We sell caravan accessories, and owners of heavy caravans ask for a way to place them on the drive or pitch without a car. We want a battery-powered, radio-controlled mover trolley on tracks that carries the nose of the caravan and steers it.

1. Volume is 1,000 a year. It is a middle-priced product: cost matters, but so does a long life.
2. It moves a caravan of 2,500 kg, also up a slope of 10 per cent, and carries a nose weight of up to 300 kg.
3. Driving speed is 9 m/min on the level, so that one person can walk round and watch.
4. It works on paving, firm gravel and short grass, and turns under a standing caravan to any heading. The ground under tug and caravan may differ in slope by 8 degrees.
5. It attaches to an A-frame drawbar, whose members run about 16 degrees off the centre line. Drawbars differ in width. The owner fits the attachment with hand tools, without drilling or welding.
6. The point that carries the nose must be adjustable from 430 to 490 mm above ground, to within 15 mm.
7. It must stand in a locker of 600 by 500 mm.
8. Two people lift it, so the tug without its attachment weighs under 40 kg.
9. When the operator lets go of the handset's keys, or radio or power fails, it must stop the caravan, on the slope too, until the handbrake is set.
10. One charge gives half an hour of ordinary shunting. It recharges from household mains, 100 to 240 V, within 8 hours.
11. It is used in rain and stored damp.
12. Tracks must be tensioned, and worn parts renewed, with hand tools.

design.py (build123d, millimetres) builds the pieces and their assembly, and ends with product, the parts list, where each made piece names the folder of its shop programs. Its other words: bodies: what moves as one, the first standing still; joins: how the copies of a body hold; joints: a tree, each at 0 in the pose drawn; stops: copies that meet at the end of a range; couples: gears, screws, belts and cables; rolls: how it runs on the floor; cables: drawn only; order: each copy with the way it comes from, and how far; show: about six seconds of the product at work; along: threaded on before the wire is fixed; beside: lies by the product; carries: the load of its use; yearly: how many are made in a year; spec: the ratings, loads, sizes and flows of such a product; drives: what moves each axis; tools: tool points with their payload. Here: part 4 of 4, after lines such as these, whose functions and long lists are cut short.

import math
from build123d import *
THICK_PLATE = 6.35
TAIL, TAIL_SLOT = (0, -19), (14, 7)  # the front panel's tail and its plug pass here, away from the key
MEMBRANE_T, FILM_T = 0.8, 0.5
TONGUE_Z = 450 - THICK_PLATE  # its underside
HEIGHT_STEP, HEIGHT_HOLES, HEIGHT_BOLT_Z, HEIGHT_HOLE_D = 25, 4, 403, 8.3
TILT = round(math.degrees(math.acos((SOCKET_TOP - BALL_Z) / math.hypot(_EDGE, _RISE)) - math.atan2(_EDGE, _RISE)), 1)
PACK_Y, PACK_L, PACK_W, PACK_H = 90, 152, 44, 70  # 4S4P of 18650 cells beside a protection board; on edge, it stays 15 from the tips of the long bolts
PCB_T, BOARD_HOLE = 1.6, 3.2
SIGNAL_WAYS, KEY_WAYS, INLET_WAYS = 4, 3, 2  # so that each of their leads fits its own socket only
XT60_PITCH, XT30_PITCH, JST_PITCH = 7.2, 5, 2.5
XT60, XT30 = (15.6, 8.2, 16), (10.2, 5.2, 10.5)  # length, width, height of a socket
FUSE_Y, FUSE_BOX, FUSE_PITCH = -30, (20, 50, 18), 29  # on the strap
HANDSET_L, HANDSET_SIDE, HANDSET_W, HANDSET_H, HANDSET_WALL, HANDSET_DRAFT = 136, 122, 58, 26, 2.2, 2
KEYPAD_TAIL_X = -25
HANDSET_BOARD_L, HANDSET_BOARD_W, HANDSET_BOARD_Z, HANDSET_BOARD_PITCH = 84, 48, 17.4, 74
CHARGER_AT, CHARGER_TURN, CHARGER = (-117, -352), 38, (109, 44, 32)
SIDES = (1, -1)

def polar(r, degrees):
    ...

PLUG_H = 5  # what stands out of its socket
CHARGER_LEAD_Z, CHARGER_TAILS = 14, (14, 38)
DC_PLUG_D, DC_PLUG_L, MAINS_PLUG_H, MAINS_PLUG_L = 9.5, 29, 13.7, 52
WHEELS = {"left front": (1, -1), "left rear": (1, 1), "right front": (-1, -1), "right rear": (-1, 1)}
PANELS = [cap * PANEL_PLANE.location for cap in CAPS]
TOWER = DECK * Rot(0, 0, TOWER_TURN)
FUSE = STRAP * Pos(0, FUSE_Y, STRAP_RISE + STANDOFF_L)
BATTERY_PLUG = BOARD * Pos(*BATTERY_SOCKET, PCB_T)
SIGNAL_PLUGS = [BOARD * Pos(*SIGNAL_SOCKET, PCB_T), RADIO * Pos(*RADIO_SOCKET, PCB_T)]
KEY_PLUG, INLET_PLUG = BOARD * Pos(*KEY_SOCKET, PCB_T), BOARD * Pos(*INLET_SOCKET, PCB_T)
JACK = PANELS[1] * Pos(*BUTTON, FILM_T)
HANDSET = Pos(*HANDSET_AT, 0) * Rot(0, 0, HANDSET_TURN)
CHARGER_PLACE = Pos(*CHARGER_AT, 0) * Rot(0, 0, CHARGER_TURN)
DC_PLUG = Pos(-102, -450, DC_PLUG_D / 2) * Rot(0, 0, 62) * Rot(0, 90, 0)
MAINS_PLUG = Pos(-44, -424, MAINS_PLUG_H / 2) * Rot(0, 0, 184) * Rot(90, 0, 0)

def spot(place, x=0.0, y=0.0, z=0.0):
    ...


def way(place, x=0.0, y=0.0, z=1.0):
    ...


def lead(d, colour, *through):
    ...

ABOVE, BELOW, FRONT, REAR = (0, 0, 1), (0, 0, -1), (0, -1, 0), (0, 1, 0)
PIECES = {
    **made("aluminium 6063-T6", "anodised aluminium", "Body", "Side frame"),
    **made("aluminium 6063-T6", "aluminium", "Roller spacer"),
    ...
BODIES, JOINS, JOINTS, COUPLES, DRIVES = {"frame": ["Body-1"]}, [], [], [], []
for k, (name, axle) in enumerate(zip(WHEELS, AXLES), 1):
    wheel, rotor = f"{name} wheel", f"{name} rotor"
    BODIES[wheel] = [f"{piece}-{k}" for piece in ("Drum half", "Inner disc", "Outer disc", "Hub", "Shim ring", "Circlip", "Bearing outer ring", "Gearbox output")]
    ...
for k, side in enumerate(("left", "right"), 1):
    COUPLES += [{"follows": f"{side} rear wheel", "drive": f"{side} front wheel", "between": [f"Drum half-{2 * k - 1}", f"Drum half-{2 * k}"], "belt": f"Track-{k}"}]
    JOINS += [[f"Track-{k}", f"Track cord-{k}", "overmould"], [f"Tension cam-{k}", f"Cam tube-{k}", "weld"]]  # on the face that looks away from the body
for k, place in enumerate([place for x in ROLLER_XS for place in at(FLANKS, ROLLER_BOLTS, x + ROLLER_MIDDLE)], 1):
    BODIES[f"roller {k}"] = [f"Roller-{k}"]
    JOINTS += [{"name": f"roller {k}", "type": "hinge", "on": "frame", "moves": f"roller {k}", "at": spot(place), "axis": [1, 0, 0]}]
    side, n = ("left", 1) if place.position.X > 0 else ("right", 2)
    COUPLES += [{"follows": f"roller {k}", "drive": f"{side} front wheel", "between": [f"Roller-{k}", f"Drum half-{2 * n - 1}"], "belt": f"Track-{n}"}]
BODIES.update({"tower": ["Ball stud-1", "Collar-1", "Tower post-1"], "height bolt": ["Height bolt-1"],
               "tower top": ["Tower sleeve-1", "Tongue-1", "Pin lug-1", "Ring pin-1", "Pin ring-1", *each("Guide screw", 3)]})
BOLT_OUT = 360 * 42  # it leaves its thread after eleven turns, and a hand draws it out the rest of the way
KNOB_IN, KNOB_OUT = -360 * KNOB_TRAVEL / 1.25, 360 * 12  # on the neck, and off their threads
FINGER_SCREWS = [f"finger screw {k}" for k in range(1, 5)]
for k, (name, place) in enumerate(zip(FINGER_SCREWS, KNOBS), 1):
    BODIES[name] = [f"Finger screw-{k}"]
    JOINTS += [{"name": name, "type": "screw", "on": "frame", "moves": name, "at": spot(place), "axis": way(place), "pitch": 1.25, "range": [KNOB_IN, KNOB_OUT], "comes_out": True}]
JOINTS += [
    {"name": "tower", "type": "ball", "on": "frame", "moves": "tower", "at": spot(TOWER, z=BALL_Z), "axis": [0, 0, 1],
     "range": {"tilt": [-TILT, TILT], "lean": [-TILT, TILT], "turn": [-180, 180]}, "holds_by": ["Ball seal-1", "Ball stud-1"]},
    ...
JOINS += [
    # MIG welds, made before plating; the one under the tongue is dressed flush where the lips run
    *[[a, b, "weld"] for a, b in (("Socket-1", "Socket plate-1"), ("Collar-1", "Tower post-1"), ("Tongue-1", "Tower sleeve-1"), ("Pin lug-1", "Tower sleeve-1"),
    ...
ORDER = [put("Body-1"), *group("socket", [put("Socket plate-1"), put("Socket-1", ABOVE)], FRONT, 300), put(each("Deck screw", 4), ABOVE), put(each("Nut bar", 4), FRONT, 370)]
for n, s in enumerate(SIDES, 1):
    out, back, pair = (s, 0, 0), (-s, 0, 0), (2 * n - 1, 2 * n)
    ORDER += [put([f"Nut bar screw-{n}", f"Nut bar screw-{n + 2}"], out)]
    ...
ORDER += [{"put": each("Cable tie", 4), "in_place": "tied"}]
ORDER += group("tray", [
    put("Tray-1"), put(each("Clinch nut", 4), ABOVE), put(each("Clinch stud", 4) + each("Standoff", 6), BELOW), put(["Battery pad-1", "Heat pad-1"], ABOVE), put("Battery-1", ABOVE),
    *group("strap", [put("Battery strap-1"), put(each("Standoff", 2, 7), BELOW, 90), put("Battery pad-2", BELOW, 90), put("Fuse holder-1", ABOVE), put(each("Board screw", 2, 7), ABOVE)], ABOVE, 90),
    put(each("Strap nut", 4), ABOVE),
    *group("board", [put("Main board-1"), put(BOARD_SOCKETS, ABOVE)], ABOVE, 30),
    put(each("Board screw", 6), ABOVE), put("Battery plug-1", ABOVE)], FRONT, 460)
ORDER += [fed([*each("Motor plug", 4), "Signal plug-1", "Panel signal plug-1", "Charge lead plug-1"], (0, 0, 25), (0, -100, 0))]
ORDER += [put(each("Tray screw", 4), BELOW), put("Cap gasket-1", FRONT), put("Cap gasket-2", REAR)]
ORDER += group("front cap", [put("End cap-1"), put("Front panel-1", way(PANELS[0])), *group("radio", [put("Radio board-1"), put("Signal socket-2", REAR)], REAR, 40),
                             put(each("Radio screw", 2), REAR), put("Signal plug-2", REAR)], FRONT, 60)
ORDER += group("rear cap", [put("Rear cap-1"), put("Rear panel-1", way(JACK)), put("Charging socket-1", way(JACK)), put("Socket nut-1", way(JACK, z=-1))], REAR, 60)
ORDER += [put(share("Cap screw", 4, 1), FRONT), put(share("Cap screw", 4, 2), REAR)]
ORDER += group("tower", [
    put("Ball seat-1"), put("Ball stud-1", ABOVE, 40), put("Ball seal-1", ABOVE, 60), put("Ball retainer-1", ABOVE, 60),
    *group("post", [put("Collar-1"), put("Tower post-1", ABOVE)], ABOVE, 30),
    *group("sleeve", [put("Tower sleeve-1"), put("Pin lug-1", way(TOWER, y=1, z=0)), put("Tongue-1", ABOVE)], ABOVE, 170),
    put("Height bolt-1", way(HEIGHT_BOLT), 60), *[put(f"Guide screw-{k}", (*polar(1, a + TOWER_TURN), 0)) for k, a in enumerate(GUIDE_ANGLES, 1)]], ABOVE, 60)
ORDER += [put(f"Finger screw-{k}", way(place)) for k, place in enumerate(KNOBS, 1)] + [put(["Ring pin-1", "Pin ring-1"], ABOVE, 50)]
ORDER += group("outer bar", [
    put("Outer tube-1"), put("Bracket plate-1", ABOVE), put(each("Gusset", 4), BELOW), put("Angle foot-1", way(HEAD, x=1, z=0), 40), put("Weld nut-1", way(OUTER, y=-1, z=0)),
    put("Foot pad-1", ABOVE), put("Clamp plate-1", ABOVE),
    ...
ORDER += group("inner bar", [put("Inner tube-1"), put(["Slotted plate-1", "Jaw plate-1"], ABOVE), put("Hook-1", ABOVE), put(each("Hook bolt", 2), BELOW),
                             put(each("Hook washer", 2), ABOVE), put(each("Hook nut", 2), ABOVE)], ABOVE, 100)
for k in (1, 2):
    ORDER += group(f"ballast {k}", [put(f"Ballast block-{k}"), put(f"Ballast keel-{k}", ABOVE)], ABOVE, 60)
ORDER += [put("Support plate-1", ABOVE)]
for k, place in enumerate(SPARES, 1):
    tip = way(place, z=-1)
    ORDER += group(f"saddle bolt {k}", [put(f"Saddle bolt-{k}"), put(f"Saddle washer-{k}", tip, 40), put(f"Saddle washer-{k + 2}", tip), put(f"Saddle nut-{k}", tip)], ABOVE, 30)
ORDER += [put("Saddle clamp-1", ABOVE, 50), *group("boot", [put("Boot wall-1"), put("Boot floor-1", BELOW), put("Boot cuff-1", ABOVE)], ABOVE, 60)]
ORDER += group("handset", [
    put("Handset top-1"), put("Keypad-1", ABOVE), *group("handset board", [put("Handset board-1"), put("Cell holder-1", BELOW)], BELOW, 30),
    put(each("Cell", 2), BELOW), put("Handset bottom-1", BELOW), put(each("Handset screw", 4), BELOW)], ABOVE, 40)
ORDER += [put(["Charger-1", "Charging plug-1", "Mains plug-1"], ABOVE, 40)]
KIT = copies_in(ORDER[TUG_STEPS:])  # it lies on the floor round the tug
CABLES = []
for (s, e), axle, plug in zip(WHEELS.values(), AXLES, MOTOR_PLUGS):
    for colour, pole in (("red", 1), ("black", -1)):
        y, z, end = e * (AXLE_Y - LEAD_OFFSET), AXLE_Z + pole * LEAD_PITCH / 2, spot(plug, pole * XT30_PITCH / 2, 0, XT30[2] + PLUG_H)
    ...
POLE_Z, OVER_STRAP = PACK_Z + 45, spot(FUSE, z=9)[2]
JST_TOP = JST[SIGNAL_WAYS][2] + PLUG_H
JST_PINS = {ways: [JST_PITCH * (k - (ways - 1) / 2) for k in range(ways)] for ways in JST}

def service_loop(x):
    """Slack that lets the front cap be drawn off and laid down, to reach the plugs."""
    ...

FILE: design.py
def rear_fold(x):
    """The same for the rear cap, and for the tray."""
    return [((x, 180, 152), FRONT), ((x, 80, 152), FRONT), ((x, 74, 146), BELOW), ((x, 80, 140), REAR), ((x, 160, 140), REAR), ((x, 166, 134), BELOW),
            ((x, 160, 128), FRONT), ((x, -140, 128), FRONT)]


CABLES += [
    lead(4.6, "red", ((PACK_W / 2, PACK_Y + 60, POLE_Z), (1, 0, 0)), ((36, PACK_Y + 58, POLE_Z + 16), ABOVE), ((20, PACK_Y + 40, OVER_STRAP), (-1, -1, 0)), (spot(FUSE, 0, FUSE_BOX[1] / 2, 9), FRONT)),
    lead(4.6, "red", (spot(FUSE, 0, -FUSE_BOX[1] / 2, 9), FRONT), ((3.6, 0, OVER_STRAP), FRONT), (spot(BATTERY_PLUG, XT60_PITCH / 2, 0, XT60[2] + PLUG_H), BELOW)),
    lead(4.6, "black", ((-PACK_W / 2, PACK_Y - 60, POLE_Z), (-1, 0, 0)), ((-36, 14, POLE_Z + 4), FRONT), ((-18, -18, POLE_Z + 6), (1, -0.6, 0)),
         (spot(BATTERY_PLUG, -XT60_PITCH / 2, 0, XT60[2] + PLUG_H), BELOW)),
    *[lead(1.2, colour, (spot(SIGNAL_PLUGS[1], x, 0, JST_TOP), REAR), *service_loop(x - 2), (spot(SIGNAL_PLUGS[0], x, 0, JST_TOP), BELOW))
      for colour, x in zip(("red", "yellow", "white", "black"), JST_PINS[SIGNAL_WAYS])],
    *[lead(1, colour, (spot(PANELS[0], TAIL[0] + x / 2, TAIL[1]), way(PANELS[0], z=-1)), *service_loop(x + 14), (spot(KEY_PLUG, x, 0, JST_TOP), BELOW))
      for colour, x in zip(("green", "black", "white"), JST_PINS[KEY_WAYS])],
    *[lead(1.8, colour, (spot(JACK, -1.5 * x, 0, -13), way(JACK, z=-1)), *rear_fold(x - 30), (spot(INLET_PLUG, x, 0, JST_TOP), BELOW))
      for colour, x in zip(("red", "black"), JST_PINS[INLET_WAYS])],
    lead(0.3, "grey", (spot(HANDSET, KEYPAD_TAIL_X, 0, HANDSET_H - MEMBRANE_T), BELOW), (spot(HANDSET, KEYPAD_TAIL_X, 0, HANDSET_BOARD_Z + PCB_T), BELOW)),
]


def cord(d, start, corners, end):
    """Lies on the floor through (x, y, z, heading)."""
    return lead(d, "black", start, *[((x, y, z), (*polar(1, heading), 0)) for x, y, z, heading in corners], end)


CABLES += [  # the charger's cords, in hanks
    cord(2.8, (spot(CHARGER_PLACE, -CHARGER[0] / 2 - CHARGER_TAILS[0], 0, CHARGER_LEAD_Z), way(CHARGER_PLACE, x=-1, z=0)),
         [(-176, -414, 5, -40), (-150, -413, 2, 25), (-75, -367, 2, 40), (-52, -356, 2, -50), (-60, -380, 2, -125), (-88, -415, 2, -130), (-104, -412, 4, 125),
          (-92, -391, 5, 48), (-66, -360, 6, 48), (-49, -362, 7, -50), (-58, -386, 7, -130), (-80, -410, 7, -125)], (spot(DC_PLUG, z=DC_PLUG_L), way(DC_PLUG, z=-1))),
    cord(3.6, (spot(CHARGER_PLACE, CHARGER[0] / 2 + CHARGER_TAILS[1], 0, CHARGER_LEAD_Z), way(CHARGER_PLACE, x=1, z=0)),
         [(-18, -280, 6, -60), (-14, -325, 2, -88), (-4, -378, 2, -85), (-19, -395, 2, 180), (-33, -372, 2, 85), (-29, -325, 2, 92), (-42, -288, 2, 100), (-29, -274, 2, 0),
          (-18, -292, 10, -90), (-20, -328, 7, -88), (-11, -370, 7, -85), (-24, -386, 7, 180), (-36, -368, 7, 80), (-26, -326, 11, 88), (-26, -305, 12, 90),
          (-38, -293, 11, 180), (-49, -310, 7, -85)], (spot(MAINS_PLUG, z=MAINS_PLUG_L), way(MAINS_PLUG, z=-1))),
]

product = {
    "name": "Camper Trolley CT2500 tracked caravan mover",
    "yearly": 1000,
    "pieces": PIECES,
    "bodies": BODIES,
    "joins": JOINS,
    "joints": JOINTS,
    "stops": [{"joint": "height", "at": -HEIGHT_STEP, "between": ["Tongue-1", "Tower post-1"]},
              *[{"joint": f"tower.{axis}", "at": s * TILT, "between": ["Collar-1", "Socket-1"]} for axis in ("tilt", "lean") for s in SIDES],
              *[{"joint": name, "at": KNOB_IN, "between": [f"Finger screw-{k}", "Ball stud-1"]} for k, name in enumerate(FINGER_SCREWS, 1)]],
    "couples": COUPLES,
    "drives": DRIVES,
    "rolls": {"along": [0, -1, 0], "wheels": [[f"{name} wheel", f"Drum half-{k}"] for k, name in enumerate(WHEELS, 1)]},
    "tools": [{"on": "Tongue-1", "at": spot(TOWER, z=TONGUE_Z + THICK_PLATE), "payload_kg": 300}],
    "carries": [{"on": ["Tongue-1"], "newtons": 2950}],
    "beside": KIT,
    "cables": CABLES,
    "order": ORDER,
    "show": [{"move": {"height bolt": BOLT_OUT}, "seconds": 0.5}, {"move": {"height": 2 * HEIGHT_STEP}, "seconds": 0.6}, {"move": {"height bolt": 0}, "seconds": 0.5},
             {"move": {"roll": -450, "tower.turn": 180}, "seconds": 2}, {"move": {"tower.tilt": 8}, "seconds": 0.4}, {"move": {"tower.turn": 0, "tower.tilt": 0}, "seconds": 0.7},
             {"move": dict.fromkeys(FINGER_SCREWS, KNOB_IN), "seconds": 0.4}, {"move": {"roll": 0}, "seconds": 1.8}],
    "spec": {"grams": 35000, "volts": 14.4, "watts": 720, "run_hours": 0.5},
}
